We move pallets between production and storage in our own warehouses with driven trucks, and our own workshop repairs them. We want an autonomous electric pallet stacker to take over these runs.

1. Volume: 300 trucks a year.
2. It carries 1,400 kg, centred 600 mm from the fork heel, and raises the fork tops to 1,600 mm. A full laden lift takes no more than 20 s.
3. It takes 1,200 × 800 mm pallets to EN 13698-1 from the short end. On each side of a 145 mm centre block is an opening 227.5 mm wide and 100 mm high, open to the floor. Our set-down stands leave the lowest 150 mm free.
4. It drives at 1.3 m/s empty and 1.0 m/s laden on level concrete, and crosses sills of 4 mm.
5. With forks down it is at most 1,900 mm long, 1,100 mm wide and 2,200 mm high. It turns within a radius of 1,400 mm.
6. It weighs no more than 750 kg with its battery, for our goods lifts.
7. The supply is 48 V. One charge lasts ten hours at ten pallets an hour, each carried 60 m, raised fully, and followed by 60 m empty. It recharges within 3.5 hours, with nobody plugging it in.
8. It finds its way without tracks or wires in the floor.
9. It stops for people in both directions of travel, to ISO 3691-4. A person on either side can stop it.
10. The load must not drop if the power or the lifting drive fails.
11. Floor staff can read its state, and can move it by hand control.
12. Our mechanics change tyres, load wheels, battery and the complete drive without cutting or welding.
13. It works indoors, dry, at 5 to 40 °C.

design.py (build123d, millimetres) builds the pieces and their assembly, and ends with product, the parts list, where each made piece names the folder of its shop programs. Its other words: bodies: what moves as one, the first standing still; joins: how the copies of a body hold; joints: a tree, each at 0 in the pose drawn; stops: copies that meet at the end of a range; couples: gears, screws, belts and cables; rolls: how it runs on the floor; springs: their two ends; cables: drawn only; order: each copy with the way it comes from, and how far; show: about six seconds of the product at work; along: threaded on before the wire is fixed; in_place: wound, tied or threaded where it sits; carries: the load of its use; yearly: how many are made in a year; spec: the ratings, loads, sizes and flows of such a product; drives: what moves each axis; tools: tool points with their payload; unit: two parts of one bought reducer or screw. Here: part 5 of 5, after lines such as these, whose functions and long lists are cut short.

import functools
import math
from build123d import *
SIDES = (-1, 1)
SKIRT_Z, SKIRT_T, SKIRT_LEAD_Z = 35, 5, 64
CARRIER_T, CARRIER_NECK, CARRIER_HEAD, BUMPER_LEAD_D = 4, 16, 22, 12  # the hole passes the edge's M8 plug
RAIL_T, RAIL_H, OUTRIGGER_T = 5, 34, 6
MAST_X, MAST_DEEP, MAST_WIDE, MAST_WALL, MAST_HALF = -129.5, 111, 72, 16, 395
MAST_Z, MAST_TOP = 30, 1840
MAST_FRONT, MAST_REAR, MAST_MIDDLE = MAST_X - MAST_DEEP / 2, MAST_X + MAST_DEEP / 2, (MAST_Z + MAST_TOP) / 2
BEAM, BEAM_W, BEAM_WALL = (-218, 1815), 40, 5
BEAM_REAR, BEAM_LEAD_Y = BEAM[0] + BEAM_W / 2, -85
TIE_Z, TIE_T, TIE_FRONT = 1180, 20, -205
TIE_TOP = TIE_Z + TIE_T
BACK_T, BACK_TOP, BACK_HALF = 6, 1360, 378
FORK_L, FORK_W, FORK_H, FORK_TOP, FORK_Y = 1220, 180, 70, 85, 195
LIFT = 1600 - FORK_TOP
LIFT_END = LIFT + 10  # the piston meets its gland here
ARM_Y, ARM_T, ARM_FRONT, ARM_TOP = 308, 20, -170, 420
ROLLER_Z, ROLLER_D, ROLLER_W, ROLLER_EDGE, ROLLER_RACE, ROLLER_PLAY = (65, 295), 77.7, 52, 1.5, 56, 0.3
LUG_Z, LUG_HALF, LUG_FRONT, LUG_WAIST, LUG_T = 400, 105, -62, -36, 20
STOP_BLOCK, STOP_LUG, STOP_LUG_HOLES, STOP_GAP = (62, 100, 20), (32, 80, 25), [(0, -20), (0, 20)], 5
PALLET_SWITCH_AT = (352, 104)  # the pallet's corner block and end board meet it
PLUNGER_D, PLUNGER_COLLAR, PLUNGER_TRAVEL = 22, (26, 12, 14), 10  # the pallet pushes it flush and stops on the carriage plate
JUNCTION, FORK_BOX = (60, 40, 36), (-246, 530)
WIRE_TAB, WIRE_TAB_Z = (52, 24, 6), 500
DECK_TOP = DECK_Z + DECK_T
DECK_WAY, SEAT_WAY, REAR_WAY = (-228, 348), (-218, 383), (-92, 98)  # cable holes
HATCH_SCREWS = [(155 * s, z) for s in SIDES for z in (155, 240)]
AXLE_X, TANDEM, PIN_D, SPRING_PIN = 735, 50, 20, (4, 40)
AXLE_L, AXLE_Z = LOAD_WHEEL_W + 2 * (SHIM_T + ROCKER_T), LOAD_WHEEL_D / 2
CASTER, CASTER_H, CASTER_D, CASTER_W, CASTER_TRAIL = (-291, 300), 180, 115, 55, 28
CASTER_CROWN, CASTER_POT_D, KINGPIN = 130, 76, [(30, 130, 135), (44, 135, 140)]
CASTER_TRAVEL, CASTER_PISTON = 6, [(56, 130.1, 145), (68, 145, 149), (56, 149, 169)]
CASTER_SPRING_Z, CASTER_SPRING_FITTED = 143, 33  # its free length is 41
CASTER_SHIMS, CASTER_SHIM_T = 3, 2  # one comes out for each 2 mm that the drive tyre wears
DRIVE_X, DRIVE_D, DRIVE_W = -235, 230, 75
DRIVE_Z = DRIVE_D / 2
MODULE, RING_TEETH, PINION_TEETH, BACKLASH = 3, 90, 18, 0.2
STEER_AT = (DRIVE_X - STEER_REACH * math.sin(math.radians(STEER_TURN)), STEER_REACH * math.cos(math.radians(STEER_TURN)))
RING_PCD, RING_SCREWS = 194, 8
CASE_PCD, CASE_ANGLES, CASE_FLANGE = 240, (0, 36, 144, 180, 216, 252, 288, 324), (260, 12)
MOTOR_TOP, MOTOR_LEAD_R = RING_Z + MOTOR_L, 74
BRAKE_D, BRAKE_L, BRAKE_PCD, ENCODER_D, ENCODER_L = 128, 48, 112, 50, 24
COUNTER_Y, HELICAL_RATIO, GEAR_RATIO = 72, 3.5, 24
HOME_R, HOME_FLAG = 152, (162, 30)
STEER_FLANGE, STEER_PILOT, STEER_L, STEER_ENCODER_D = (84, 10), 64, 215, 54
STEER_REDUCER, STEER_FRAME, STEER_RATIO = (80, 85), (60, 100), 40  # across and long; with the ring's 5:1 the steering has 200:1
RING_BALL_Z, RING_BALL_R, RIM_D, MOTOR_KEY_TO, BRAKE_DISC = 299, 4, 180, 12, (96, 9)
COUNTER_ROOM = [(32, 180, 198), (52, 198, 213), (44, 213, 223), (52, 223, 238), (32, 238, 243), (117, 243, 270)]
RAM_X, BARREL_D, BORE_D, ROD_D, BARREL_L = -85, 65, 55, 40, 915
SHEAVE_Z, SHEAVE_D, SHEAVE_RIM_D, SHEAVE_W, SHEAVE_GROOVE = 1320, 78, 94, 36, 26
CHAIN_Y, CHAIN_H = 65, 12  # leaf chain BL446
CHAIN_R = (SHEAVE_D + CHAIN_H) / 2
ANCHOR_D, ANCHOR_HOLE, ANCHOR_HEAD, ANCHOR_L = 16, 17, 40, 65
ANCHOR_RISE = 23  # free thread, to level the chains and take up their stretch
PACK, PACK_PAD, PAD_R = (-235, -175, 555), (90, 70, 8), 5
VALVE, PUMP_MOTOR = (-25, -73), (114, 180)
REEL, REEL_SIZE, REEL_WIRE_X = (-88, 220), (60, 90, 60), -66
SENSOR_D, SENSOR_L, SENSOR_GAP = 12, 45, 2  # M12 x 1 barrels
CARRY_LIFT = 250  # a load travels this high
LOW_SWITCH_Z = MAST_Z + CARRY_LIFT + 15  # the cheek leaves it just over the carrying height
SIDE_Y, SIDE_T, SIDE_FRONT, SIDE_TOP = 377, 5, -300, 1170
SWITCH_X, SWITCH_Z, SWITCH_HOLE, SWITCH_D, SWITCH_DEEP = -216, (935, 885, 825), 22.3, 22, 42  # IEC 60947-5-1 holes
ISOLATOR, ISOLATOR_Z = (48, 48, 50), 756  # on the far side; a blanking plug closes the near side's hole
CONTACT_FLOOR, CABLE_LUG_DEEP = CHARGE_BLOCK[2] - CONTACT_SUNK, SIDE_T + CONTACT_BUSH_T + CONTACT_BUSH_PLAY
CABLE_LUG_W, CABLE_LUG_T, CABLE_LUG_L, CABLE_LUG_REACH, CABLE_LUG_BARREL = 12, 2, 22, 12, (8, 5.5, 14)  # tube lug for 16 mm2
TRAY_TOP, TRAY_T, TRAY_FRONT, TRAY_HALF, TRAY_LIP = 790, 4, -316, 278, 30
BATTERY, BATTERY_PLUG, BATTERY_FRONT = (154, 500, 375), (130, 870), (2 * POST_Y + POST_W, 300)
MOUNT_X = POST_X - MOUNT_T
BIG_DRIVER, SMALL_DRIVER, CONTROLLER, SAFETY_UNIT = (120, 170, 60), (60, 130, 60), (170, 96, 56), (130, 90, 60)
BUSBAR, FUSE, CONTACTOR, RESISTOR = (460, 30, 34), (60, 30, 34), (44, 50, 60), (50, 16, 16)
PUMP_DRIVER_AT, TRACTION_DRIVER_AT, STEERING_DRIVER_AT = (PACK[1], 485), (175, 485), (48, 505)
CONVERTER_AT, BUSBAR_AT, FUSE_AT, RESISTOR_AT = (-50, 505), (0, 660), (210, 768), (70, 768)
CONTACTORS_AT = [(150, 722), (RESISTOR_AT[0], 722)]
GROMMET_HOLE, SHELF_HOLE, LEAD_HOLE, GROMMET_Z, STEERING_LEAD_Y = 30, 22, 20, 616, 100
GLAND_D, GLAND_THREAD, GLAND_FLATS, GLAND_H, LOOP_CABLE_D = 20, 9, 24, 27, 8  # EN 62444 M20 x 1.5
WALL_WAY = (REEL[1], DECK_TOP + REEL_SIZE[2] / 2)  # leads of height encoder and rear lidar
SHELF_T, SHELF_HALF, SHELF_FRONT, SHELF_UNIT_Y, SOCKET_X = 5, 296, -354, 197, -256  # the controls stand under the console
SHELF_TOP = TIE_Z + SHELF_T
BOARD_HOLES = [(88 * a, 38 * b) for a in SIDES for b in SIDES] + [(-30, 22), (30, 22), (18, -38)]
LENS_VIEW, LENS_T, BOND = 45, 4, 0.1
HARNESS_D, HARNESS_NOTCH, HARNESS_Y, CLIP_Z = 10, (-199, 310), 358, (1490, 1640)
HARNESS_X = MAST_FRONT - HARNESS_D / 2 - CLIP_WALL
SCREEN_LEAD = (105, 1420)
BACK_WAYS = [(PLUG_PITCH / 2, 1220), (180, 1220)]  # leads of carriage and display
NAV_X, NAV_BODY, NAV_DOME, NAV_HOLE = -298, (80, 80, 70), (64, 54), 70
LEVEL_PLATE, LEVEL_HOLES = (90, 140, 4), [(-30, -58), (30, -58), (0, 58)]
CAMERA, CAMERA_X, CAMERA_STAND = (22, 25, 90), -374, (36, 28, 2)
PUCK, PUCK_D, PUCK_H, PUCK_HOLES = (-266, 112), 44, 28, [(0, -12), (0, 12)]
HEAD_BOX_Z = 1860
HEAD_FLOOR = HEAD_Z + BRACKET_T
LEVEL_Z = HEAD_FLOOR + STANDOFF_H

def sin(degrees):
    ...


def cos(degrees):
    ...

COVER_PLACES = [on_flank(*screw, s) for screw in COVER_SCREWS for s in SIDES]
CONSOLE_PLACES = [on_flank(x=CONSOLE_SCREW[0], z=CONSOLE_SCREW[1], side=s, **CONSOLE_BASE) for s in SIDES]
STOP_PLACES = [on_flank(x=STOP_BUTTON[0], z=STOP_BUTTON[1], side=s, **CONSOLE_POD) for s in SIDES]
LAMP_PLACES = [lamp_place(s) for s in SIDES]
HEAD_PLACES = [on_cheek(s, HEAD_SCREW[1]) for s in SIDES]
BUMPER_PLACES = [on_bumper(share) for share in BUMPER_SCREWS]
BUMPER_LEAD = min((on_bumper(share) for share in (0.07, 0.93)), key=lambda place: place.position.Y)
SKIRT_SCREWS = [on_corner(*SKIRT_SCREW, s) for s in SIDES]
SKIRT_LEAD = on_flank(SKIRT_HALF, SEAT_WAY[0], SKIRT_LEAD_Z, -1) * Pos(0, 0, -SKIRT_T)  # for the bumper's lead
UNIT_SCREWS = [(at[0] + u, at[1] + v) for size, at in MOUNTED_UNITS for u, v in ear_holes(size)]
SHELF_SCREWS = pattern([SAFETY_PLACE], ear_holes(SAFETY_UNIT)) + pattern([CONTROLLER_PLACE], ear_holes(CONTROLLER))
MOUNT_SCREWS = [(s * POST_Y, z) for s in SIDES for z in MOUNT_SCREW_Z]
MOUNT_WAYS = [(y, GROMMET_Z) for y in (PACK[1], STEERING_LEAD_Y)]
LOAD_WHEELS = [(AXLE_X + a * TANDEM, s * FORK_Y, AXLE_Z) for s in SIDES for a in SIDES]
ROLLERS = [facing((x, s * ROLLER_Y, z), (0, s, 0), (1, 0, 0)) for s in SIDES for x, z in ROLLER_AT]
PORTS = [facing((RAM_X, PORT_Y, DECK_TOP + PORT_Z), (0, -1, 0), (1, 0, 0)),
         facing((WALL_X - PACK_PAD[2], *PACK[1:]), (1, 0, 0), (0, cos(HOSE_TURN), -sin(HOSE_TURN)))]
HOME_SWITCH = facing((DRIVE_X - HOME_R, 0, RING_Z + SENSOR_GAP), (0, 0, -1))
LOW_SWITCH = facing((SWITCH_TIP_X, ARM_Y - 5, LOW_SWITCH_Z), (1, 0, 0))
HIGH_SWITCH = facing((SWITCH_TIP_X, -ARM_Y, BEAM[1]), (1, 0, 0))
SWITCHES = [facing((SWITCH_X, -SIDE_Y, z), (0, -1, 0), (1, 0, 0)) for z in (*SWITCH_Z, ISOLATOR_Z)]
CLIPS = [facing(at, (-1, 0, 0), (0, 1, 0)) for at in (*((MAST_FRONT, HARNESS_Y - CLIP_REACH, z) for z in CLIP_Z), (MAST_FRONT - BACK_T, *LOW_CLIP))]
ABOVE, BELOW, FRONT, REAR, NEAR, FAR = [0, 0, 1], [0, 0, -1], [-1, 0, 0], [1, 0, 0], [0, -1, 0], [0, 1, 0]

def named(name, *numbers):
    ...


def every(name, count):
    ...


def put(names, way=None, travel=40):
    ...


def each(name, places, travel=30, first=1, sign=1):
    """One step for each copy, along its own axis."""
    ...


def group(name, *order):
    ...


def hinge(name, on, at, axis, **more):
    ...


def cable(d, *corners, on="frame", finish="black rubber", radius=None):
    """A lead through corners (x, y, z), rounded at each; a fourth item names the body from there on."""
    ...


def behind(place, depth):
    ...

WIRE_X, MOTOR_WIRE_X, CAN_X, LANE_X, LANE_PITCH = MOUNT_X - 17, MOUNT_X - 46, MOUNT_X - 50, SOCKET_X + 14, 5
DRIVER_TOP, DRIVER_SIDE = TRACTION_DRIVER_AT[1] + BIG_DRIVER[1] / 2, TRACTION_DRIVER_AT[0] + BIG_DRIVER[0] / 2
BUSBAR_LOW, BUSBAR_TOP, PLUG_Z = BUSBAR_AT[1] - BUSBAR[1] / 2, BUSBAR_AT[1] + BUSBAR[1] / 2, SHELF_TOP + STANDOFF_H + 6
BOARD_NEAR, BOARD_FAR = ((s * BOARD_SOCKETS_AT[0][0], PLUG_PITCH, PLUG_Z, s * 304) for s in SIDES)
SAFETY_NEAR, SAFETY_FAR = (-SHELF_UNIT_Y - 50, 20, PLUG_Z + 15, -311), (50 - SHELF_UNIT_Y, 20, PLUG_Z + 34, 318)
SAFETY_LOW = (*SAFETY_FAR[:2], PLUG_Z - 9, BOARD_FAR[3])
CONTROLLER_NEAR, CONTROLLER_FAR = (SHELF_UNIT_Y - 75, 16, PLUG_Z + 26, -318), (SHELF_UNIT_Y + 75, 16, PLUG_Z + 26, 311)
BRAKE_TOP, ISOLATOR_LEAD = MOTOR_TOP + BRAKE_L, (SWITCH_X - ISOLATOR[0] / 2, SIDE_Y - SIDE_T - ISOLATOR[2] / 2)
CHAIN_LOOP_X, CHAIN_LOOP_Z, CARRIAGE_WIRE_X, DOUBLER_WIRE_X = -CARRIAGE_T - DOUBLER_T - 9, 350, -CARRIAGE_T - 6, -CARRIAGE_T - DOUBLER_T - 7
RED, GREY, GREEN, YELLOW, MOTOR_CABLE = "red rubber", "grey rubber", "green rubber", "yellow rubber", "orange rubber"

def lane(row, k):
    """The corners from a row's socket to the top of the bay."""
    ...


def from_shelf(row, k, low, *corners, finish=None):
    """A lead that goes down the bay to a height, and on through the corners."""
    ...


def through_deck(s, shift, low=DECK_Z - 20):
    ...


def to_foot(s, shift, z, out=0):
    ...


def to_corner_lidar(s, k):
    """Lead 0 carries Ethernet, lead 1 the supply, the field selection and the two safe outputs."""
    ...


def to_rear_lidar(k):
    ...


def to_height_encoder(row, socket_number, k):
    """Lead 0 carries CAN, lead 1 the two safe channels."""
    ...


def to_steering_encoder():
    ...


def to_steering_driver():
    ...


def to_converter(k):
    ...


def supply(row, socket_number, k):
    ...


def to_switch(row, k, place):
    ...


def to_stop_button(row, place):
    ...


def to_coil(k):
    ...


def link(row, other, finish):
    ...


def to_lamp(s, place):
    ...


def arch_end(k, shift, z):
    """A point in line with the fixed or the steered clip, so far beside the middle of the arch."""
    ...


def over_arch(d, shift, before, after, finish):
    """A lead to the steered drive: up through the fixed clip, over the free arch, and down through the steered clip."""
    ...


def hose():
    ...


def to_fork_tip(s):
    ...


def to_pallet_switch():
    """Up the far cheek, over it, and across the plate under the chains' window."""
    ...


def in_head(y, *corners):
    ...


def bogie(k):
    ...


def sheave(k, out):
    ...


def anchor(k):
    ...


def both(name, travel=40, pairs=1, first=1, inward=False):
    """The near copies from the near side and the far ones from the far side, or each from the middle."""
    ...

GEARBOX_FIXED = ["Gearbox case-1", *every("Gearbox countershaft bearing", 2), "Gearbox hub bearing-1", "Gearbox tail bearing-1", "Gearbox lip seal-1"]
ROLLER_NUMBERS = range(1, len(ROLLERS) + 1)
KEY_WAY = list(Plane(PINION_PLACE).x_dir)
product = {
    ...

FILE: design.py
    "bodies": {
        "frame": ["Deck-1"],
        "steering": ["Slewing gear ring-1", *GEARBOX_FIXED, *every("Gearbox screw", len(CASE_ANGLES)), "Traction stator-1", *every("Traction motor bearing", 2),
                     *every("Motor screw", 4), "Brake body-1", *every("Brake screw", 3), "Traction encoder-1", *every("Encoder screw", 2),
                     "Loop bracket-1", "Weld nut-6", "Loop clip-2", "Loop clip screw-2"],
        "traction": ["Gearbox output shaft-1", "Drive wheel rim-1", "Drive wheel tyre-1", *every("Wheel screw", 5)],
        "countershaft": ["Gearbox countershaft-1"],
        "traction rotor": ["Traction rotor-1", "Gearbox input pinion-1", "Brake disc-1", "Encoder magnet ring-1"],
        "steering pinion": ["Steering motor shaft-1", "Pinion key-1", "Steering pinion-1", "Pinion set screw-1", "Pinion washer-1", "Pinion end screw-1"],
        "steering rotor": ["Steering rotor-1"],
        "carriage": ["Carriage plate-1", *every("Fork", 2), *every("Fork conduit", 2), *every("Fork tip plate", 2), *every("Carriage cheek", 2),
                     *every("Heel doubler", 2), *named("Roller stub", *ROLLER_NUMBERS), *named("Mast roller hub", *ROLLER_NUMBERS),
                     "Chain lug-1", *every("Stop lug", 2), *every("Stop lug screw", 4), "Wire tab-1", "Guard hoop-1", *every("Guard bar", 2), *every("Guard tab", 2),
                     *every("Tube plug", 2), *every("Guard screw", 4), *every("Fork tip sensor", 2), *named("Sensor nut", 4, 5), "Pallet switch-1", *every("Pallet switch screw", 2),
                     "Junction box-1", *every("Junction box screw", 2), *named("Chain anchor", 3, 4), *named("Anchor nut", 3, 4), *named("Anchor lock nut", 3, 4)],
        "ram": ["Cylinder rod-1", "Crosshead-1", *every("Crosshead set screw", 2), "Sheave shaft-1", *every("Sheave bearing inner ring", 4),
                *every("Sheave spacer", 4), *every("Circlip", 2)],
        **{f"sheave {k}": [f"Sheave-{k}", *named("Sheave bearing outer ring", 2 * k - 1, 2 * k)] for k in (1, 2)},
        **{f"mast roller {k}": [f"Mast roller-{k}"] for k in ROLLER_NUMBERS},
        "pallet plunger": ["Pallet switch plunger-1"],
        **{f"caster travel {k}": [f"Caster piston-{k}"] for k in (1, 2)},
        **{f"caster swivel {k}": [f"Caster fork-{k}"] for k in (1, 2)},
        **{f"caster wheel {k}": [f"Caster wheel-{k}", f"Caster tyre-{k}"] for k in (1, 2)},
        **{f"bogie {k}": [f"{name}-{count * k - j}" for name, count in (("Bogie plate", 2), ("Load axle", 2), ("Spring pin", 4), ("Wheel spacer", 2),
                          ("Wheel shim", 4), ("Wheel bearing inner ring", 4)) for j in range(count)] for k in (1, 2)},
        **{f"load wheel {k}": [f"Load wheel hub-{k}", f"Load wheel tyre-{k}", *named("Wheel bearing outer ring", 2 * k - 1, 2 * k)] for k in (1, 2, 3, 4)},
    },
    "joins": [
        # MAG welds of chassis, mast, carriage and guard; the weld nuts are projection-welded and the conduits TIG-stitched
        # Each leg's butt on its foot plate is welded from below to full penetration, ground flush and tested ultrasonically
        *([a, b, "weld"] for a, b in [
            ("Bulkhead-1", "Deck-1"), ("Skirt-1", "Deck-1"), ("Bumper rail-1", "Skirt-1"), ("Rear wall-1", "Deck-1"), ("Mast tie-1", "Rear wall-1"),
            ("Console back-1", "Mast tie-1"), ("Battery tray-1", "Rear wall-1"), ("Wire tab-1", "Carriage plate-1"),
            ("Control shelf-1", "Mast tie-1"), ("Chain lug-1", "Carriage plate-1"), ("Weld nut-5", "Rear wall-1"), ("Weld nut-6", "Loop bracket-1"),
            ("Pump pad-1", "Rear wall-1"), *((name, "Battery tray-1") for name in every("Weld nut", 4)), *((name, "Deck-1") for name in every("Drive pad", 3)),
            *((f"Leg bar-{k}", other) for k in (1, 2, 3, 4)
              for other in ("Deck-1", "Bulkhead-1", *(f"{name}-{(k + 1) // 2}" for name in ("Leg web", "Leg floor", "Leg nose", "Foot plate")))),
            *((f"Roller stub-{k}", f"Carriage cheek-{math.ceil(k / len(ROLLER_Z))}") for k in ROLLER_NUMBERS),
            *((f"{a}-{k}", b if b[-1] == "1" else f"{b}-{k}") for k in (1, 2) for a, others in {
                "Wing plate": ("Deck-1", "Foot plate", "Skirt-1"), "Caster shelf": ("Wing plate", "Skirt-1"), "Leg floor": ("Foot plate",),
                "Mast upright": ("Foot plate", "Wing plate", "Deck-1", "Rear wall-1", "Mast tie-1", "Console back-1"),
                "Mast top plate": ("Mast upright", "Top beam-1", "Cross tube-1"), "Skirt filler": ("Mast upright", "Skirt-1"),
                "Outrigger": ("Skirt-1", "Bumper rail-1"), "Side plate": ("Deck-1", "Mast upright"), "Post": ("Deck-1", "Battery tray-1", "Control shelf-1"),
                "Console lug": ("Console back-1",), "Fork": ("Carriage plate-1", "Fork conduit", "Fork tip plate"), "Carriage cheek": ("Carriage plate-1",),
                "Heel doubler": ("Carriage plate-1", "Carriage cheek"), "Stop block": ("Mast upright",),
                "Guard bar": ("Guard hoop-1",), "Guard tab": ("Guard hoop-1",)}.items() for b in others),
            *zip(every("Cover boss", 6), every("Mast upright", 2) + every("Side plate", 2) + every("Console lug", 2))]),
        *([f"Wheel bearing outer ring-{k}", f"Load wheel hub-{(k + 1) // 2}", "press"] for k in range(1, 9)),
        *([f"Sheave bearing outer ring-{k}", f"Sheave-{(k + 1) // 2}", "press"] for k in range(1, 5)),
        *([f"Mast roller hub-{k}", f"Roller stub-{k}", "press"] for k in ROLLER_NUMBERS),
        *([pin, other, "press"] for pin, other in zip(every("Spring pin", 10), named("Bogie plate", 1, 2, 1, 2, 3, 4, 3, 4) + named("Leg bar", 1, 3))),
        *([name, "Guard hoop-1", "press"] for name in every("Tube plug", 2)),
        ["Encoder magnet ring-1", "Traction rotor-1", "press"],
        ["Gearbox input pinion-1", "Traction rotor-1", "press"],  # keyed; pressed on the bench, with the rotor's bare tail on the anvil
        *([name, "Console-1", "glue"] for name in ("Near lamp lens-1", "Far lamp lens-1", *every("Signal lamp", 2))),
    ],
    "joints": [
        hinge("steering", "frame", (DRIVE_X, 0, RING_BALL_Z), ABOVE, range=[-90, 90]),  # at 98 degrees the gearbox's lug would meet a wing plate
        hinge("traction", "steering", (DRIVE_X, 0, DRIVE_Z), FAR),
        # The ram ends the powered lift; over the last 5 mm, up to the stop blocks, the chains would hang slack
        {"name": "lift", "type": "slide", "on": "frame", "moves": "carriage", "at": [MAST_X, 0, ROLLER_Z[1]], "axis": ABOVE, "range": [0, LIFT_END + STOP_GAP]},
        {"name": "ram", "type": "slide", "on": "frame", "moves": "ram", "at": [RAM_X, 0, TIE_Z], "axis": ABOVE, "range": [0, LIFT_END / 2]},
        hinge("countershaft", "steering", (DRIVE_X, COUNTER_Y, COUNTER_ROOM[2][1]), ABOVE),
        hinge("traction rotor", "steering", (DRIVE_X, 0, MOTOR_TOP), ABOVE),
        hinge("steering pinion", "frame", (*STEER_AT, DECK_TOP), ABOVE),
        hinge("steering rotor", "frame", (*STEER_AT, DECK_TOP + STEER_REDUCER[1]), ABOVE),
        *(hinge(f"sheave {k}", "ram", (RAM_X, s * CHAIN_Y, SHEAVE_Z), FAR) for k, s in enumerate(SIDES, 1)),
        *(hinge(f"mast roller {k}", "carriage", behind(place, -ROLLER_W / 2), FAR) for k, place in enumerate(ROLLERS, 1)),
        {"name": "pallet plunger", "type": "slide", "on": "carriage", "moves": "pallet plunger", "at": [0, *PALLET_SWITCH_AT], "axis": FRONT,
         "range": [0, PLUNGER_TRAVEL]},
        *({"name": f"caster travel {k}", "type": "slide", "on": "frame", "moves": f"caster travel {k}", "at": [CASTER[0], s * CASTER[1], CASTER_SPRING_Z],
           "axis": ABOVE, "range": [-CASTER_TRAVEL, CASTER_TRAVEL]} for k, s in enumerate(SIDES, 1)),
        *(hinge(f"caster swivel {k}", f"caster travel {k}", (CASTER[0], s * CASTER[1], CASTER_CROWN), ABOVE) for k, s in enumerate(SIDES, 1)),
        *(hinge(f"caster wheel {k}", f"caster swivel {k}", (CASTER[0] + CASTER_TRAIL, s * CASTER[1], CASTER_D / 2), FAR) for k, s in enumerate(SIDES, 1)),
        # A bogie has no stop: it rocks as far as the floor tilts it, 3 degrees on a 5 mm sill
        *(hinge(f"bogie {k}", "frame", (AXLE_X, s * FORK_Y, AXLE_Z), FAR, range=[-3, 3]) for k, s in enumerate(SIDES, 1)),
        *(hinge(f"load wheel {k}", f"bogie {(k + 1) // 2}", at, FAR) for k, at in enumerate(LOAD_WHEELS, 1)),
    ],
    "stops": [{"joint": "lift", "at": 0, "between": ["Carriage cheek-1", "Foot plate-1"]},
              {"joint": "lift", "at": LIFT_END + STOP_GAP, "between": ["Stop lug-1", "Stop block-1"]},
              {"joint": "ram", "at": LIFT_END / 2, "between": ["Cylinder rod-1", "Cylinder barrel-1"]},
              *({"joint": "pallet plunger", "at": at, "between": ["Pallet switch plunger-1", "Pallet switch-1"]} for at in (0, PLUNGER_TRAVEL)),
              *({"joint": f"caster travel {k}", "at": s * CASTER_TRAVEL, "between": [f"Caster piston-{k}", f"Caster top plate-{k}"]} for k in (1, 2) for s in SIDES)],
    "springs": [{"copy": f"Caster spring-{k}", "from": ["frame", [CASTER[0], s * CASTER[1], CASTER_SPRING_Z + CASTER_SPRING_FITTED]],
                 "to": [f"caster travel {k}", [CASTER[0], s * CASTER[1], CASTER_SPRING_Z]]} for k, s in enumerate(SIDES, 1)],
    "couples": [
        {"follows": "steering pinion", "drive": "steering", "ratio": -RING_TEETH / PINION_TEETH, "between": ["Steering pinion-1", "Slewing gear ring-1"]},
        {"follows": "steering rotor", "drive": "steering pinion", "ratio": STEER_RATIO, "between": ["Steering rotor-1", "Steering motor shaft-1"], "unit": True},
        {"follows": "countershaft", "drive": "traction", "ratio": -GEAR_RATIO / HELICAL_RATIO, "between": ["Gearbox countershaft-1", "Gearbox output shaft-1"], "unit": True},
        {"follows": "traction rotor", "drive": "countershaft", "ratio": -HELICAL_RATIO, "between": ["Gearbox input pinion-1", "Gearbox countershaft-1"], "unit": True},
        {"follows": "ram", "drive": "lift", "ratio": 0.5, "cable": True},  # the chains over the sheaves double the stroke
    ],
    "drives": [
        {"joint": "steering", "by": ["Steering motor-1", "Steering rotor-1"], "rated": 90, "peak": 270, "speed": 75, "brake": False},
        {"joint": "traction", "by": ["Traction stator-1", "Traction rotor-1"], "rated": 105, "peak": 310, "speed": 750, "brake": True},
        {"joint": "lift", "by": ["Cylinder barrel-1", "Cylinder rod-1"], "rated": 16000, "peak": 17000, "speed": 90, "brake": True},
    ],
    "rolls": {"along": FRONT, "driven_by": "traction",
              "wheels": [["traction", "Drive wheel tyre-1"], *([f"caster wheel {k}", f"Caster tyre-{k}"] for k in (1, 2)),
                         *([f"load wheel {k}", f"Load wheel tyre-{k}"] for k in (1, 2, 3, 4))]},
    "tools": [{"on": "Fork-1", "at": [600, 0, FORK_TOP], "payload_kg": 1400}],
    "carries": [{"on": every("Fork", 2), "newtons": 13730}],
    # The key switch works the battery's BMS: with the key off, the power plug and the auxiliary socket are dead, and only charging goes on.
    # 48 V power rail, 200 A: battery plug, main fuse, isolator, contactors 1 and 2 in series, distribution block, then two leads to each driver.
    #   Contactor 1 closes first and charges the drivers through the resistor across contactor 2 (2.2 A at most), which closes a second later.
    #   Traction driver (120 A peak): traction motor and its encoder, by the arch between the two loop clips.
    #   Pump driver (150 A): pump motor. Steering driver (15 A peak, fused 20 A): steering motor and its encoder, in one hybrid cable.
    # 24 V control rail, 12.5 A: battery's auxiliary socket, DC converter, then safety controller (3 A), safety board (3 A) and navigation controller (4 A).
    #   Safety controller (yellow leads), inputs: both channels of each stop button, with test pulses; the OSSD pair of each of the three lidars, which
    #   it also feeds and whose fields it selects; the bumper's 8k2 loop, which trips when pressed or broken; the reset button; the contactors' mirror
    #   contacts and the relays' break contacts, which must all be closed before a reset; the fork tip sensors, by the board; and three measured values:
    #     speed: the traction encoder's sine and cosine, which the traction driver loops through;
    #     steering angle: one lead from the steering motor's encoder and one from the steering driver, checked against the home switch at straight ahead;
    #     lift: the height encoder's two channels on their own lead, checked against the low lift switch at each pass.
    #   Its five safe outputs: each contactor coil, each of the board's two force-guided brake relays, and the lowering valve's feed.
    #   Up to 0.3 m/s a trip opens all at once. From a higher speed the motor does the braking, to spare the brake's lining, so a trip opens the valve's feed
    #   and the quick-stop pair in the traction driver's lead, and the driver brakes at 2.3 m/s2 (SS1). Relays and contactors then open at standstill,
    #   as soon as the speed lags that ramp by 0.05 m/s, and after 0.7 s at the latest.
    #   It chooses the fields by speed, steering angle and lift, and trips if two channels disagree or the truck passes one of these limits:
    #     0.1 m/s nose first, for 0.35 m after switching on or after anything has been in the corner lidars' fields: the nose hides a wedge 0.3 m long
    #       from them, and at this speed the laden truck stops in 17 mm, within the bumper's 19 mm;
    #     0.3 m/s above the carrying height;
    #     0.1 m/s forks first, on the tip sensors, inside a pallet and from 20 to 130 mm of lift, where forks and pallet cross the rear lidar's plane.
    #   The rear field is live in all other travel forks first, and is not selected at rest, so lifting does not trip it.
    #   Board sockets: 1 safety controller, 2 lowering valve, 3 supply, 4 steering home switch, 5 fork sensors and pallet switch, 6 brake,
    #   7 low lift switch, 8 navigation controller, 9 lamps.
    #   Navigation controller: CAN and logic supply to the drivers, CAN to the battery, the hand control socket, the lidars' Ethernet, the height encoder,
    #   the display, and the head harness to the navigation lidar, camera, antenna, sounder and high lift switch.
    #   That harness is a sleeve of separate leads, which only pass through the head's junction box
    # Charging, 48 V 40 A: two contacts straight to the battery's charge port, which its BMS switches.
    "cables": [
        *(cable(CHAIN_H, (RAM_X - CHAIN_R, s * CHAIN_Y, TIE_TOP + ANCHOR_RISE + ANCHOR_HEAD), (RAM_X - CHAIN_R, s * CHAIN_Y, SHEAVE_Z + CHAIN_R, "ram"),
                (RAM_X + CHAIN_R, s * CHAIN_Y, SHEAVE_Z + CHAIN_R), (RAM_X + CHAIN_R, s * CHAIN_Y, LUG_Z + LUG_T + ANCHOR_RISE + ANCHOR_HEAD, "carriage"),
                finish="blackened steel") for s in SIDES),  # leaf chains BL446, drawn as round cables
        hose(),  # EN 857 2SC DN6, 400 bar, least bend radius 75, drawn as a cable
        cable(1, (REEL_WIRE_X, REEL[1], DECK_TOP + REEL_SIZE[2] + 10), (REEL_WIRE_X, REEL[1], WIRE_TAB_Z, "carriage"), finish="stainless steel"),  # draw wire, without its clip

        cable(11, (WIRE_X, BATTERY_PLUG[0] + 10, BATTERY_PLUG[1]), (WIRE_X, BATTERY_PLUG[0] + 10, FUSE_AT[1]), (WIRE_X, FUSE_AT[0] - FUSE[0] / 2, FUSE_AT[1]), finish=RED),
        *(cable(11, (WIRE_X, y + size[0] / 2, z), (WIRE_X, ISOLATOR_LEAD[1], z), (*ISOLATOR_LEAD, ISOLATOR_Z + s * ISOLATOR[1] / 4), finish=RED)
          for s, size, (y, z) in ((1, FUSE, FUSE_AT), (-1, CONTACTOR, CONTACTORS_AT[0]))),
        cable(11, *((WIRE_X, y + s * CONTACTOR[0] / 2, z) for s, (y, z) in zip(SIDES, CONTACTORS_AT)), finish=RED),
        *(cable(3, (MOUNT_X - 9, RESISTOR_AT[0] + 15 * s, RESISTOR_AT[1] - RESISTOR[1] / 2), (MOUNT_X - 9, RESISTOR_AT[0] + 15 * s, CONTACTORS_AT[1][1] + CONTACTOR[1] / 2),
                finish=RED) for s in SIDES),
        cable(11, (WIRE_X, CONTACTORS_AT[1][0] - CONTACTOR[0] / 2, CONTACTORS_AT[1][1]), (WIRE_X, 0, CONTACTORS_AT[1][1]), (WIRE_X, 0, BUSBAR_TOP), finish=RED),
        cable(11, (WIRE_X, BATTERY_PLUG[0] - 10, BATTERY_PLUG[1]), (WIRE_X, BATTERY_PLUG[0] - 10, TRAY_TOP + 10), (WIRE_X, -30, TRAY_TOP + 10), (WIRE_X, -30, BUSBAR_TOP)),
        *(cable(d, (WIRE_X, at[0] + s * spread, BUSBAR_LOW), (WIRE_X, at[0] + s * spread, DRIVER_TOP), finish=finish)
          for at, d, spread in ((PUMP_DRIVER_AT, 10, 42), (TRACTION_DRIVER_AT, 10, 42), (STEERING_DRIVER_AT, 4, 19))
          for s, finish in zip(SIDES, ("black rubber", RED))),
        cable(14, (MOTOR_WIRE_X, PACK[1], DRIVER_TOP), (MOTOR_WIRE_X, PACK[1], GROMMET_Z), (PACK[0] - PUMP_MOTOR[0] / 2 - 10, PACK[1], GROMMET_Z), finish=MOTOR_CABLE),
        over_arch(14, 0, [(MOTOR_WIRE_X, DRIVER_SIDE, 465), (MOTOR_WIRE_X, 300, 465), arch_end(0, 0, 465)], [arch_end(1, 0, MOTOR_TOP - 20)], MOTOR_CABLE),
        over_arch(4, 9, [(MOTOR_WIRE_X, DRIVER_SIDE, 447), (MOTOR_WIRE_X, 296, 447), arch_end(0, 9, 447)],
                  [arch_end(1, 9, BRAKE_TOP + 14), (DRIVE_X - ENCODER_D / 2, 0, BRAKE_TOP + 14)], GREEN),
        over_arch(4, -9, [*lane(BOARD_FAR, 2), (LANE_X + 2 * LANE_PITCH, BOARD_FAR[3], 520), arch_end(0, -9, 520)],
                  [arch_end(1, -9, BRAKE_TOP), *((DRIVE_X - r * cos(30), r * sin(30), BRAKE_TOP - 20) for r in (BRAKE_D / 2 + 20, BRAKE_D / 2))], GREY),
        cable(8, (MOTOR_WIRE_X, STEERING_DRIVER_AT[0], DRIVER_TOP), (MOTOR_WIRE_X, STEERING_DRIVER_AT[0], GROMMET_Z), (MOTOR_WIRE_X, *MOUNT_WAYS[1]),
              (-295, *MOUNT_WAYS[1]), (*STEER_AT, GROMMET_Z), (*STEER_AT, DECK_TOP + STEER_L), finish=MOTOR_CABLE),
        *(cable(8, (SWITCH_X + CABLE_LUG_REACH, SIDE_Y - CABLE_LUG_DEEP - CABLE_LUG_L, z), (SWITCH_X + CABLE_LUG_REACH, BATTERY[1] / 2, z), finish=finish)
          for z, finish in ((SWITCH_Z[0], RED), (SWITCH_Z[2], "black rubber"))),

        cable(4, behind(SWITCHES[0], SWITCH_DEEP), (SWITCH_X, -BATTERY[1] / 2, SWITCH_Z[0]), finish=GREY),
        cable(6, (-272, -BATTERY[1] / 2, 830), (-272, -296, 830), *((x, -296, to_converter(3)[0][2]) for x in (-272, WIRE_X)), *to_converter(3)),
        supply(BOARD_NEAR, 2, 0), supply(SAFETY_NEAR, 1, 1), supply(CONTROLLER_NEAR, 0, 2),

        to_stop_button(SAFETY_NEAR, STOP_PLACES[0]), to_stop_button(SAFETY_FAR, STOP_PLACES[1]), to_switch(SAFETY_NEAR, 4, SWITCHES[1]),
        from_shelf(SAFETY_NEAR, 2, 440, *to_corner_lidar(-1, 1)), from_shelf(SAFETY_FAR, 4, 440, *to_corner_lidar(1, 1)),
        from_shelf(SAFETY_FAR, 5, WALL_WAY[1] + 4, *to_rear_lidar(1)),
        from_shelf(SAFETY_NEAR, 3, 400, *to_foot(-1, 0, SKIRT_LEAD_Z, out=5), (SEAT_WAY[0], -428, SKIRT_LEAD_Z), behind(BUMPER_LEAD, RAIL_T + 10), behind(BUMPER_LEAD, -CARRIER_T - 3)),
        from_shelf(SAFETY_FAR, 3, 540, (CAN_X, SAFETY_FAR[3], 540), (CAN_X, DRIVER_SIDE, 540)),
        to_steering_encoder(), to_steering_driver(), to_height_encoder(SAFETY_LOW, 5, 1),
        to_coil(0), to_coil(1), link(BOARD_NEAR, SAFETY_FAR, YELLOW),

        link(BOARD_FAR, CONTROLLER_NEAR, GREEN), *map(to_lamp, SIDES, LAMP_PLACES),
        from_shelf(BOARD_NEAR, 1, PACK[2], (PACK[0] + VALVE[0], -285, PACK[2]), (PACK[0] + VALVE[0], PACK[1] + VALVE[1], PACK[2])),
        from_shelf(BOARD_NEAR, 3, 352, (WIRE_X, BOARD_NEAR[3], 352), (DRIVE_X - HOME_R, 0, 352), behind(HOME_SWITCH, SENSOR_L)),
        from_shelf(BOARD_FAR, 1, 390, *through_deck(1, 0, LOW_SWITCH_Z - 30), (-250, 325, LOW_SWITCH_Z - 30), (-250, ARM_Y - 5, LOW_SWITCH_Z), behind(LOW_SWITCH, SENSOR_L)),

        cable(LOOP_CABLE_D, *((x, BACK_WAYS[0][0], PLUG_Z) for x in (SOCKET_X, LANE_X)), (-214, *BACK_WAYS[0]), (-155, *BACK_WAYS[0]), (-155, -120, BACK_WAYS[0][1]),
              (RAM_X - CHAIN_R, FORK_BOX[0], TIE_TOP + 40), (RAM_X - CHAIN_R, FORK_BOX[0], CHAIN_LOOP_Z, "ram"), (CHAIN_LOOP_X, FORK_BOX[0], CHAIN_LOOP_Z),
              (CHAIN_LOOP_X, FORK_BOX[0], FORK_BOX[1] - JUNCTION[1] / 2, "carriage")),  # chain-flex cable, hanging in a loop from its gland
        to_fork_tip(-1), to_fork_tip(1), to_pallet_switch(),

        from_shelf(CONTROLLER_FAR, 0, 900, (LANE_X, BATTERY[1] / 2, 900)),
        from_shelf(CONTROLLER_FAR, 1, 555, (CAN_X, CONTROLLER_FAR[3], 555), (CAN_X, DRIVER_SIDE, 555)),
        cable(4, (CAN_X, DRIVER_SIDE - BIG_DRIVER[0], 555), (CAN_X, STEERING_DRIVER_AT[0] + SMALL_DRIVER[0] / 2, 555), finish=GREEN),
        cable(4, (CAN_X, STEERING_DRIVER_AT[0], DRIVER_TOP - SMALL_DRIVER[1]), (CAN_X, STEERING_DRIVER_AT[0], 420), (CAN_X, PACK[1] + BIG_DRIVER[0] / 2, 420), finish=GREEN),
        to_switch(CONTROLLER_NEAR, 2, SWITCHES[2]),
        from_shelf(CONTROLLER_NEAR, 1, 440, *to_corner_lidar(-1, 0)), from_shelf(CONTROLLER_FAR, 2, 440, *to_corner_lidar(1, 0)),
        from_shelf(CONTROLLER_FAR, 3, WALL_WAY[1] - 4, *to_rear_lidar(0)),
        to_height_encoder(CONTROLLER_FAR, 4, 0),
        cable(5, (SOCKET_X, *BACK_WAYS[1]), (-160, *BACK_WAYS[1]), (-160, *SCREEN_LEAD), (MAST_FRONT, *SCREEN_LEAD)),
        cable(HARNESS_D, *((SOCKET_X - 12, 266, SHELF_TOP + CONTROLLER[2] + z) for z in (0, 32)), *((HARNESS_X - BACK_T, HARNESS_NOTCH[1], z) for z in (1296, 1375)),
              (HARNESS_X, HARNESS_Y, 1440), (HARNESS_X, HARNESS_Y, 1847), (-214, 260, 1847), (-214, JUNCTION[0] / 2, 1847)),
        in_head(0, (NAV_X, 0, HEAD_BOX_Z + 8), (NAV_X, 0, LEVEL_Z + LEVEL_PLATE[2] + NAV_BODY[2])),
        in_head(10, (-260, 10, HEAD_BOX_Z + 8), (-340, 34, HEAD_BOX_Z + 8), (-385, 34, HEAD_BOX_Z + 8), (-385, CAMERA[1] / 2, HEAD_BOX_Z + 8)),
        *(in_head(s * 22, (PUCK[0], s * 22, HEAD_BOX_Z + 8), (PUCK[0], s * PUCK[1], HEAD_BOX_Z + 8), (PUCK[0], s * PUCK[1], HEAD_FLOOR + PUCK_H)) for s in SIDES),
        cable(3, (BEAM[0], -JUNCTION[0] / 2, HEAD_BOX_Z + 10), (BEAM[0], BEAM_LEAD_Y, HEAD_BOX_Z + 10), (BEAM[0], BEAM_LEAD_Y, BEAM[1]),
              (BEAM[0] - 12, -200, BEAM[1]), (BEAM[0] - 12, -ARM_Y, BEAM[1]), behind(HIGH_SWITCH, SENSOR_L), finish=GREY),
    ],
    "order": [
        # Chassis and mast, welded in a jig
        put("Deck-1"), put(every("Leg bar", 4), BELOW), put(every("Leg web", 2), BELOW, 60), put(every("Leg floor", 2), BELOW), put(every("Leg nose", 2), REAR),
        put(every("Foot plate", 2), BELOW), put(every("Wing plate", 2), FRONT, 300), put("Bulkhead-1", REAR), put(every("Caster shelf", 2), FRONT, 300),
        put(every("Mast upright", 2), REAR, 170), put("Skirt-1", FRONT, 400), put(every("Skirt filler", 2), REAR), *both("Outrigger", 80),
        put("Bumper rail-1", BELOW, 100), group("wall", put("Rear wall-1"), put("Weld nut-5", REAR)), put("@wall", FRONT, 330),
        put("Mast tie-1", FRONT, 130), put("Control shelf-1", FRONT), put("Console back-1", FRONT), put(every("Console back screw", 2), FRONT),
        put("Pump pad-1", FRONT, 200), group("tray", put("Battery tray-1"), put(every("Weld nut", 4), BELOW)),
        put("@tray", FRONT, 60), put(every("Post", 2), FRONT, 150), *both("Side plate", 60), put(every("Console lug", 2), FRONT),
        put(named("Cover boss", 1, 3, 5), NEAR), put(named("Cover boss", 2, 4, 6), FAR), *both("Mast top plate"),
        put(["Top beam-1", "Cross tube-1"], FRONT, 70), put(every("Stop block", 2), REAR), put(every("Drive pad", 3), FRONT, 300),
        # Running gear
        *bogie(1), *bogie(2),
        put(named("Inductive switch", 2, 3), REAR, 50), put(named("Sensor nut", 2, 3), REAR),
        *(put(named("Caster shim", k, k + CASTER_SHIMS), BELOW, CASTER_H) for k in range(CASTER_SHIMS, 0, -1)),
        *(put([f"Caster {name}-{k}" for name in ("top plate", "spring", "piston", "fork", "wheel", "tyre")], BELOW, CASTER_H) for k in (1, 2)),
        put(every("Caster screw", 8), BELOW),
        group("loop bracket", put("Loop bracket-1"), put("Weld nut-6", REAR)),
        group("drive plate", put("Drive plate-1"), put("Inductive switch-1", BELOW, 50), put("Sensor nut-1", BELOW)),
        group("steering motor", put(["Steering motor-1", "Steering rotor-1", "Steering motor shaft-1"]), put("Pinion key-1", KEY_WAY), put("Steering pinion-1", BELOW, 50),
              put("Pinion washer-1", BELOW), put("Pinion end screw-1", BELOW), put("Pinion set screw-1", KEY_WAY)),
        group("traction motor", put(["Traction rotor-1", "Traction stator-1", *every("Traction motor bearing", 2)]), put("Gearbox input pinion-1", BELOW)),
        group("drive", put([*GEARBOX_FIXED, "Gearbox countershaft-1", "Gearbox output shaft-1"]),
              put(["Slewing gear ring-1", "Slewing inner ring-1"], ABOVE), put(every("Gearbox screw", len(CASE_ANGLES)), BELOW),
              put("@drive plate", ABOVE), put(every("Slewing ring screw", RING_SCREWS), ABOVE),
              put("@steering motor", ABOVE, 70), put(every("Steering motor screw", 4), ABOVE, STEER_L),
              put("@traction motor", ABOVE, 90), put(every("Motor screw", 4), BELOW, 30),
              put(["Brake body-1", "Brake disc-1"], ABOVE, 70), put("@loop bracket", ABOVE), put(every("Brake screw", 3), ABOVE, 70),
              put(["Traction encoder-1", "Encoder magnet ring-1"], ABOVE), put(every("Encoder screw", 2), ABOVE),
              put(["Drive wheel rim-1", "Drive wheel tyre-1"], NEAR, 180), put(every("Wheel screw", 5), NEAR)),
        put("@drive", BELOW, 610), put(every("Drive plate screw", 6), BELOW),
        {"put": ["Pump manifold-1", "Pump motor-1", "Oil tank-1"], "path": [[0, 0, -11], [0, 31, 0], [-320, 0, 0]]}, put(every("Pump screw", 4), REAR),
        {"put": ["Loop clip-1"], "path": [[-30, 0, 0], [0, 25, 0], [-220, 0, 0]]}, put("Loop clip-2", FRONT, 250), put(every("Loop clip screw", 2), FRONT, 250),
        put("Wall grommet-1", REAR, 15), put("Lead grommet-1", ABOVE, 15), *each("Lead grommet", [SKIRT_LEAD], 15, first=2),
        put(every("Deck grommet", 3) + every("Shelf grommet", 2), ABOVE, 30), put("Cable gland-1", BELOW),
        # Lift and carriage
        {"put": ["Cylinder barrel-1", "Cylinder rod-1"], "path": [[0, 0, 20], [200, 0, 0]]},
        put("Cylinder screw-1", BELOW), put("Cylinder yoke-1", REAR, 80), put(every("Yoke screw", 2), ABOVE),
        *each("Port adaptor", PORTS), put("Straight hose end-1", NEAR, 20), put("Elbow hose end-1", REAR, 20),
        put("Height encoder-1", REAR, 120), {"put": every("Height encoder screw", 2), "path": [[0, 0, 30], [120, 0, 0]]},
        group("hatch", put("Wheel hatch-1"), put("Obstacle lidar-3", FRONT, 60), put(every("Rear lidar screw", 2), BELOW)),
        put("@hatch", REAR, 60), put(every("Hatch screw", len(HATCH_SCREWS)), REAR),
        group("guard", put("Guard hoop-1"), put(every("Guard bar", 2), REAR), put(every("Guard tab", 2), FRONT), put(every("Tube plug", 2), BELOW)),
        group("carriage", put("Carriage plate-1"), put(every("Fork", 2), REAR), put(every("Fork conduit", 2) + every("Fork tip plate", 2), BELOW, 70),
              put(every("Carriage cheek", 2), FRONT), put([*every("Heel doubler", 2), "Chain lug-1", "Wire tab-1"], FRONT, 160),
              *both("Roller stub", pairs=len(ROLLER_Z)),
              *(put([f"Mast roller hub-{k}", f"Mast roller-{k}"], FAR if k > len(ROLLER_Z) else NEAR) for k in ROLLER_NUMBERS),
              put("@guard", FRONT), put(every("Guard screw", 4), FRONT), put(every("Fork tip sensor", 2), FRONT), put(named("Sensor nut", 4, 5), REAR, 20),
              put(["Pallet switch-1", "Pallet switch plunger-1"], FRONT), put(every("Pallet switch screw", 2), FRONT),
              put("Junction box-1", FRONT), put(every("Junction box screw", 2), FRONT), *anchor(3), *anchor(4)),
        put("@carriage", ABOVE, MAST_TOP), *both("Stop lug", 100), *both("Stop lug screw", 100, pairs=2), *anchor(1), *anchor(2),
        sheave(1, NEAR), sheave(2, FAR),
        group("crosshead", put("Crosshead-1"), put("Sheave shaft-1", FAR, 150), put("Crosshead set screw-2", REAR), put("Sheave spacer-1", NEAR, 60),
              put("Sheave spacer-3", FAR, 60), put("@sheave 1", NEAR, 60), put("@sheave 2", FAR, 60), *both("Circlip", 15)),
        put("@crosshead", ABOVE), put("Crosshead set screw-1", REAR),
        # Electrics
        put(named("Grommet", 3, 4), REAR, 15), *each("Skirt screw", SKIRT_SCREWS), put(every("Obstacle lidar", 2), ABOVE), put(every("Corner lidar screw", 4), BELOW, 70),
        put("Bumper carrier-1", BELOW, 60), *each("Bumper screw", BUMPER_PLACES),
        {"put": ["Bumper-1"], "in_place": "wound"},  # its lips are thumbed over the carrier from end to end
        put(["Key switch-1", "Reset button-1", "Hand control socket-1", "Blanking plug-1"], NEAR, 70), put(every("Panel nut", 4), FAR, 45),
        put("Battery isolator-1", NEAR, 25), put("Panel nut-7", FAR),
        put("Charging block-1", FAR), put(every("Charging block screw", 2), FAR), put(every("Contact bush", 2), NEAR), put(every("Contact sleeve", 2), NEAR),
        *(step for k in (1, 2) for step in (put(f"Charging contact-{k}", FAR), put(f"Cable lug-{k}", NEAR), put(f"Contact screw-{k}", NEAR))),
        group("electrical plate", put("Electrical plate-1"), put(every("Grommet", 2), REAR, 15),
              put(["Pump driver-1", "Traction driver-1", "Steering driver-1", "DC converter-1", "Distribution block-1", "Main fuse-1",
                   "Precharge resistor-1", *every("Contactor", 2)], FRONT), put(every("Unit screw", len(UNIT_SCREWS)), FRONT)),
        put("@electrical plate", FRONT, 150), put(every("Electrical plate screw", len(MOUNT_SCREWS)), FRONT),
        put(["Navigation controller-1", "Safety controller-1"], ABOVE), put(every("Controller screw", len(SHELF_SCREWS)), ABOVE),
        put(every("Board standoff", len(BOARD_HOLES)), ABOVE), put("Safety board-1", ABOVE, 60), put(every("Board screw", len(BOARD_HOLES)), ABOVE),
        *({"put": names, "path": [[0, 0, 35], [0, -60 * s, 0], [-300, 0, 0]]} for k, s in enumerate(SIDES, 1)
          for names in ([f"Battery runner-{k}"], *(named(name, 2 * k - 1, 2 * k) for name in ("Runner washer", "Runner screw")))),
        put("Battery-1", FRONT, 260), put(every("Battery screw", 4), FRONT),
        # Screen and head
        group("screen", put("Screen back-1"), put("Display-1", FRONT), put(every("Display screw", 4), REAR), put("Screen bezel-1", FRONT, 60), *both("Bezel screw", pairs=2)),
        group("navigation lidar", put("Levelling plate-1"), put("Navigation lidar-1", ABOVE, 70), put(every("Navigation lidar screw", 4), BELOW)),
        group("camera", put("Camera bracket-1"), put("Depth camera-1", FRONT), put(every("Camera screw", 2), REAR)),
        group("head", put("Head bracket-1"), put("@camera", ABOVE), put(named("Head floor screw", 5, 6), BELOW),
              put(every("Head floor nut", 2), ABOVE), put(every("Levelling standoff", 3), ABOVE), put("@navigation lidar", ABOVE, 70),
              put(every("Levelling plate screw", 3), ABOVE), put(["Sounder-1", "Antenna-1"], ABOVE), put(every("Head floor screw", 4), BELOW)),
        {"put": ["@head"], "path": [[0, 0, -1], [5, 0, 0], [0, 0, -250]]}, put(every("Head screw", 4), REAR),
        put("Lidar guard-1", BELOW, 120), put(every("Lidar guard screw", 2), REAR), put("Junction box-2", ABOVE, 150), put(named("Junction box screw", 3, 4), FRONT),
        put("@screen", ABOVE, 60), put(every("Screen foot screw", 3), REAR, 15), put(every("Cable clip", len(CLIPS)), FRONT), put(every("Clip screw", len(CLIPS)), FRONT),
        # Covers
        *both("Side panel"), *both("Side panel screw", pairs=2), put("Main cover-1", FRONT, 400),
        *each("Cover washer", COVER_PLACES), *each("Cover screw", COVER_PLACES),
        group("console", put("Console-1"), *each("Signal lamp", LAMP_PLACES, sign=-1),
              put("Near lamp lens-1", [-cos(LENS_VIEW), -sin(LENS_VIEW), 0]), put("Far lamp lens-1", [-cos(LENS_VIEW), sin(LENS_VIEW), 0]),
              *(put([f"Emergency stop body-{k}", f"Emergency stop head-{k}"], list(Plane(place).z_dir), 60) for k, place in enumerate(STOP_PLACES, 1)),
              *each("Panel nut", STOP_PLACES, 45, first=5, sign=-1)),
        put("@console", FRONT, 300), *each("Cover washer", CONSOLE_PLACES, first=5), *each("Cover screw", CONSOLE_PLACES, first=5),
        put("Head shell-1", ABOVE, 250), *each("Head shell screw", HEAD_PLACES),
    ],
    "show": [
        {"move": {"traction": 300}, "seconds": 1.2},  # reverse into the pallet
        {"move": {"lift": CARRY_LIFT}, "seconds": 0.6},
        {"move": {"traction": 0}, "seconds": 1.2},  # carry it low, with the rear lidar looking under it
        {"move": {"steering": 90}, "seconds": 0.7},
        {"move": {"steering": 0}, "seconds": 0.7},
        {"move": {"lift": LIFT}, "seconds": 1.8},  # stack it
        {"move": {"traction": 150}, "seconds": 0.7},
        {"move": {"traction": 0, "lift": 0}, "seconds": 1.6},
    ],
    "spec": {"size": [1710, 989, 1998], "grams": 680000, "volts": 48, "run_hours": 10},
}
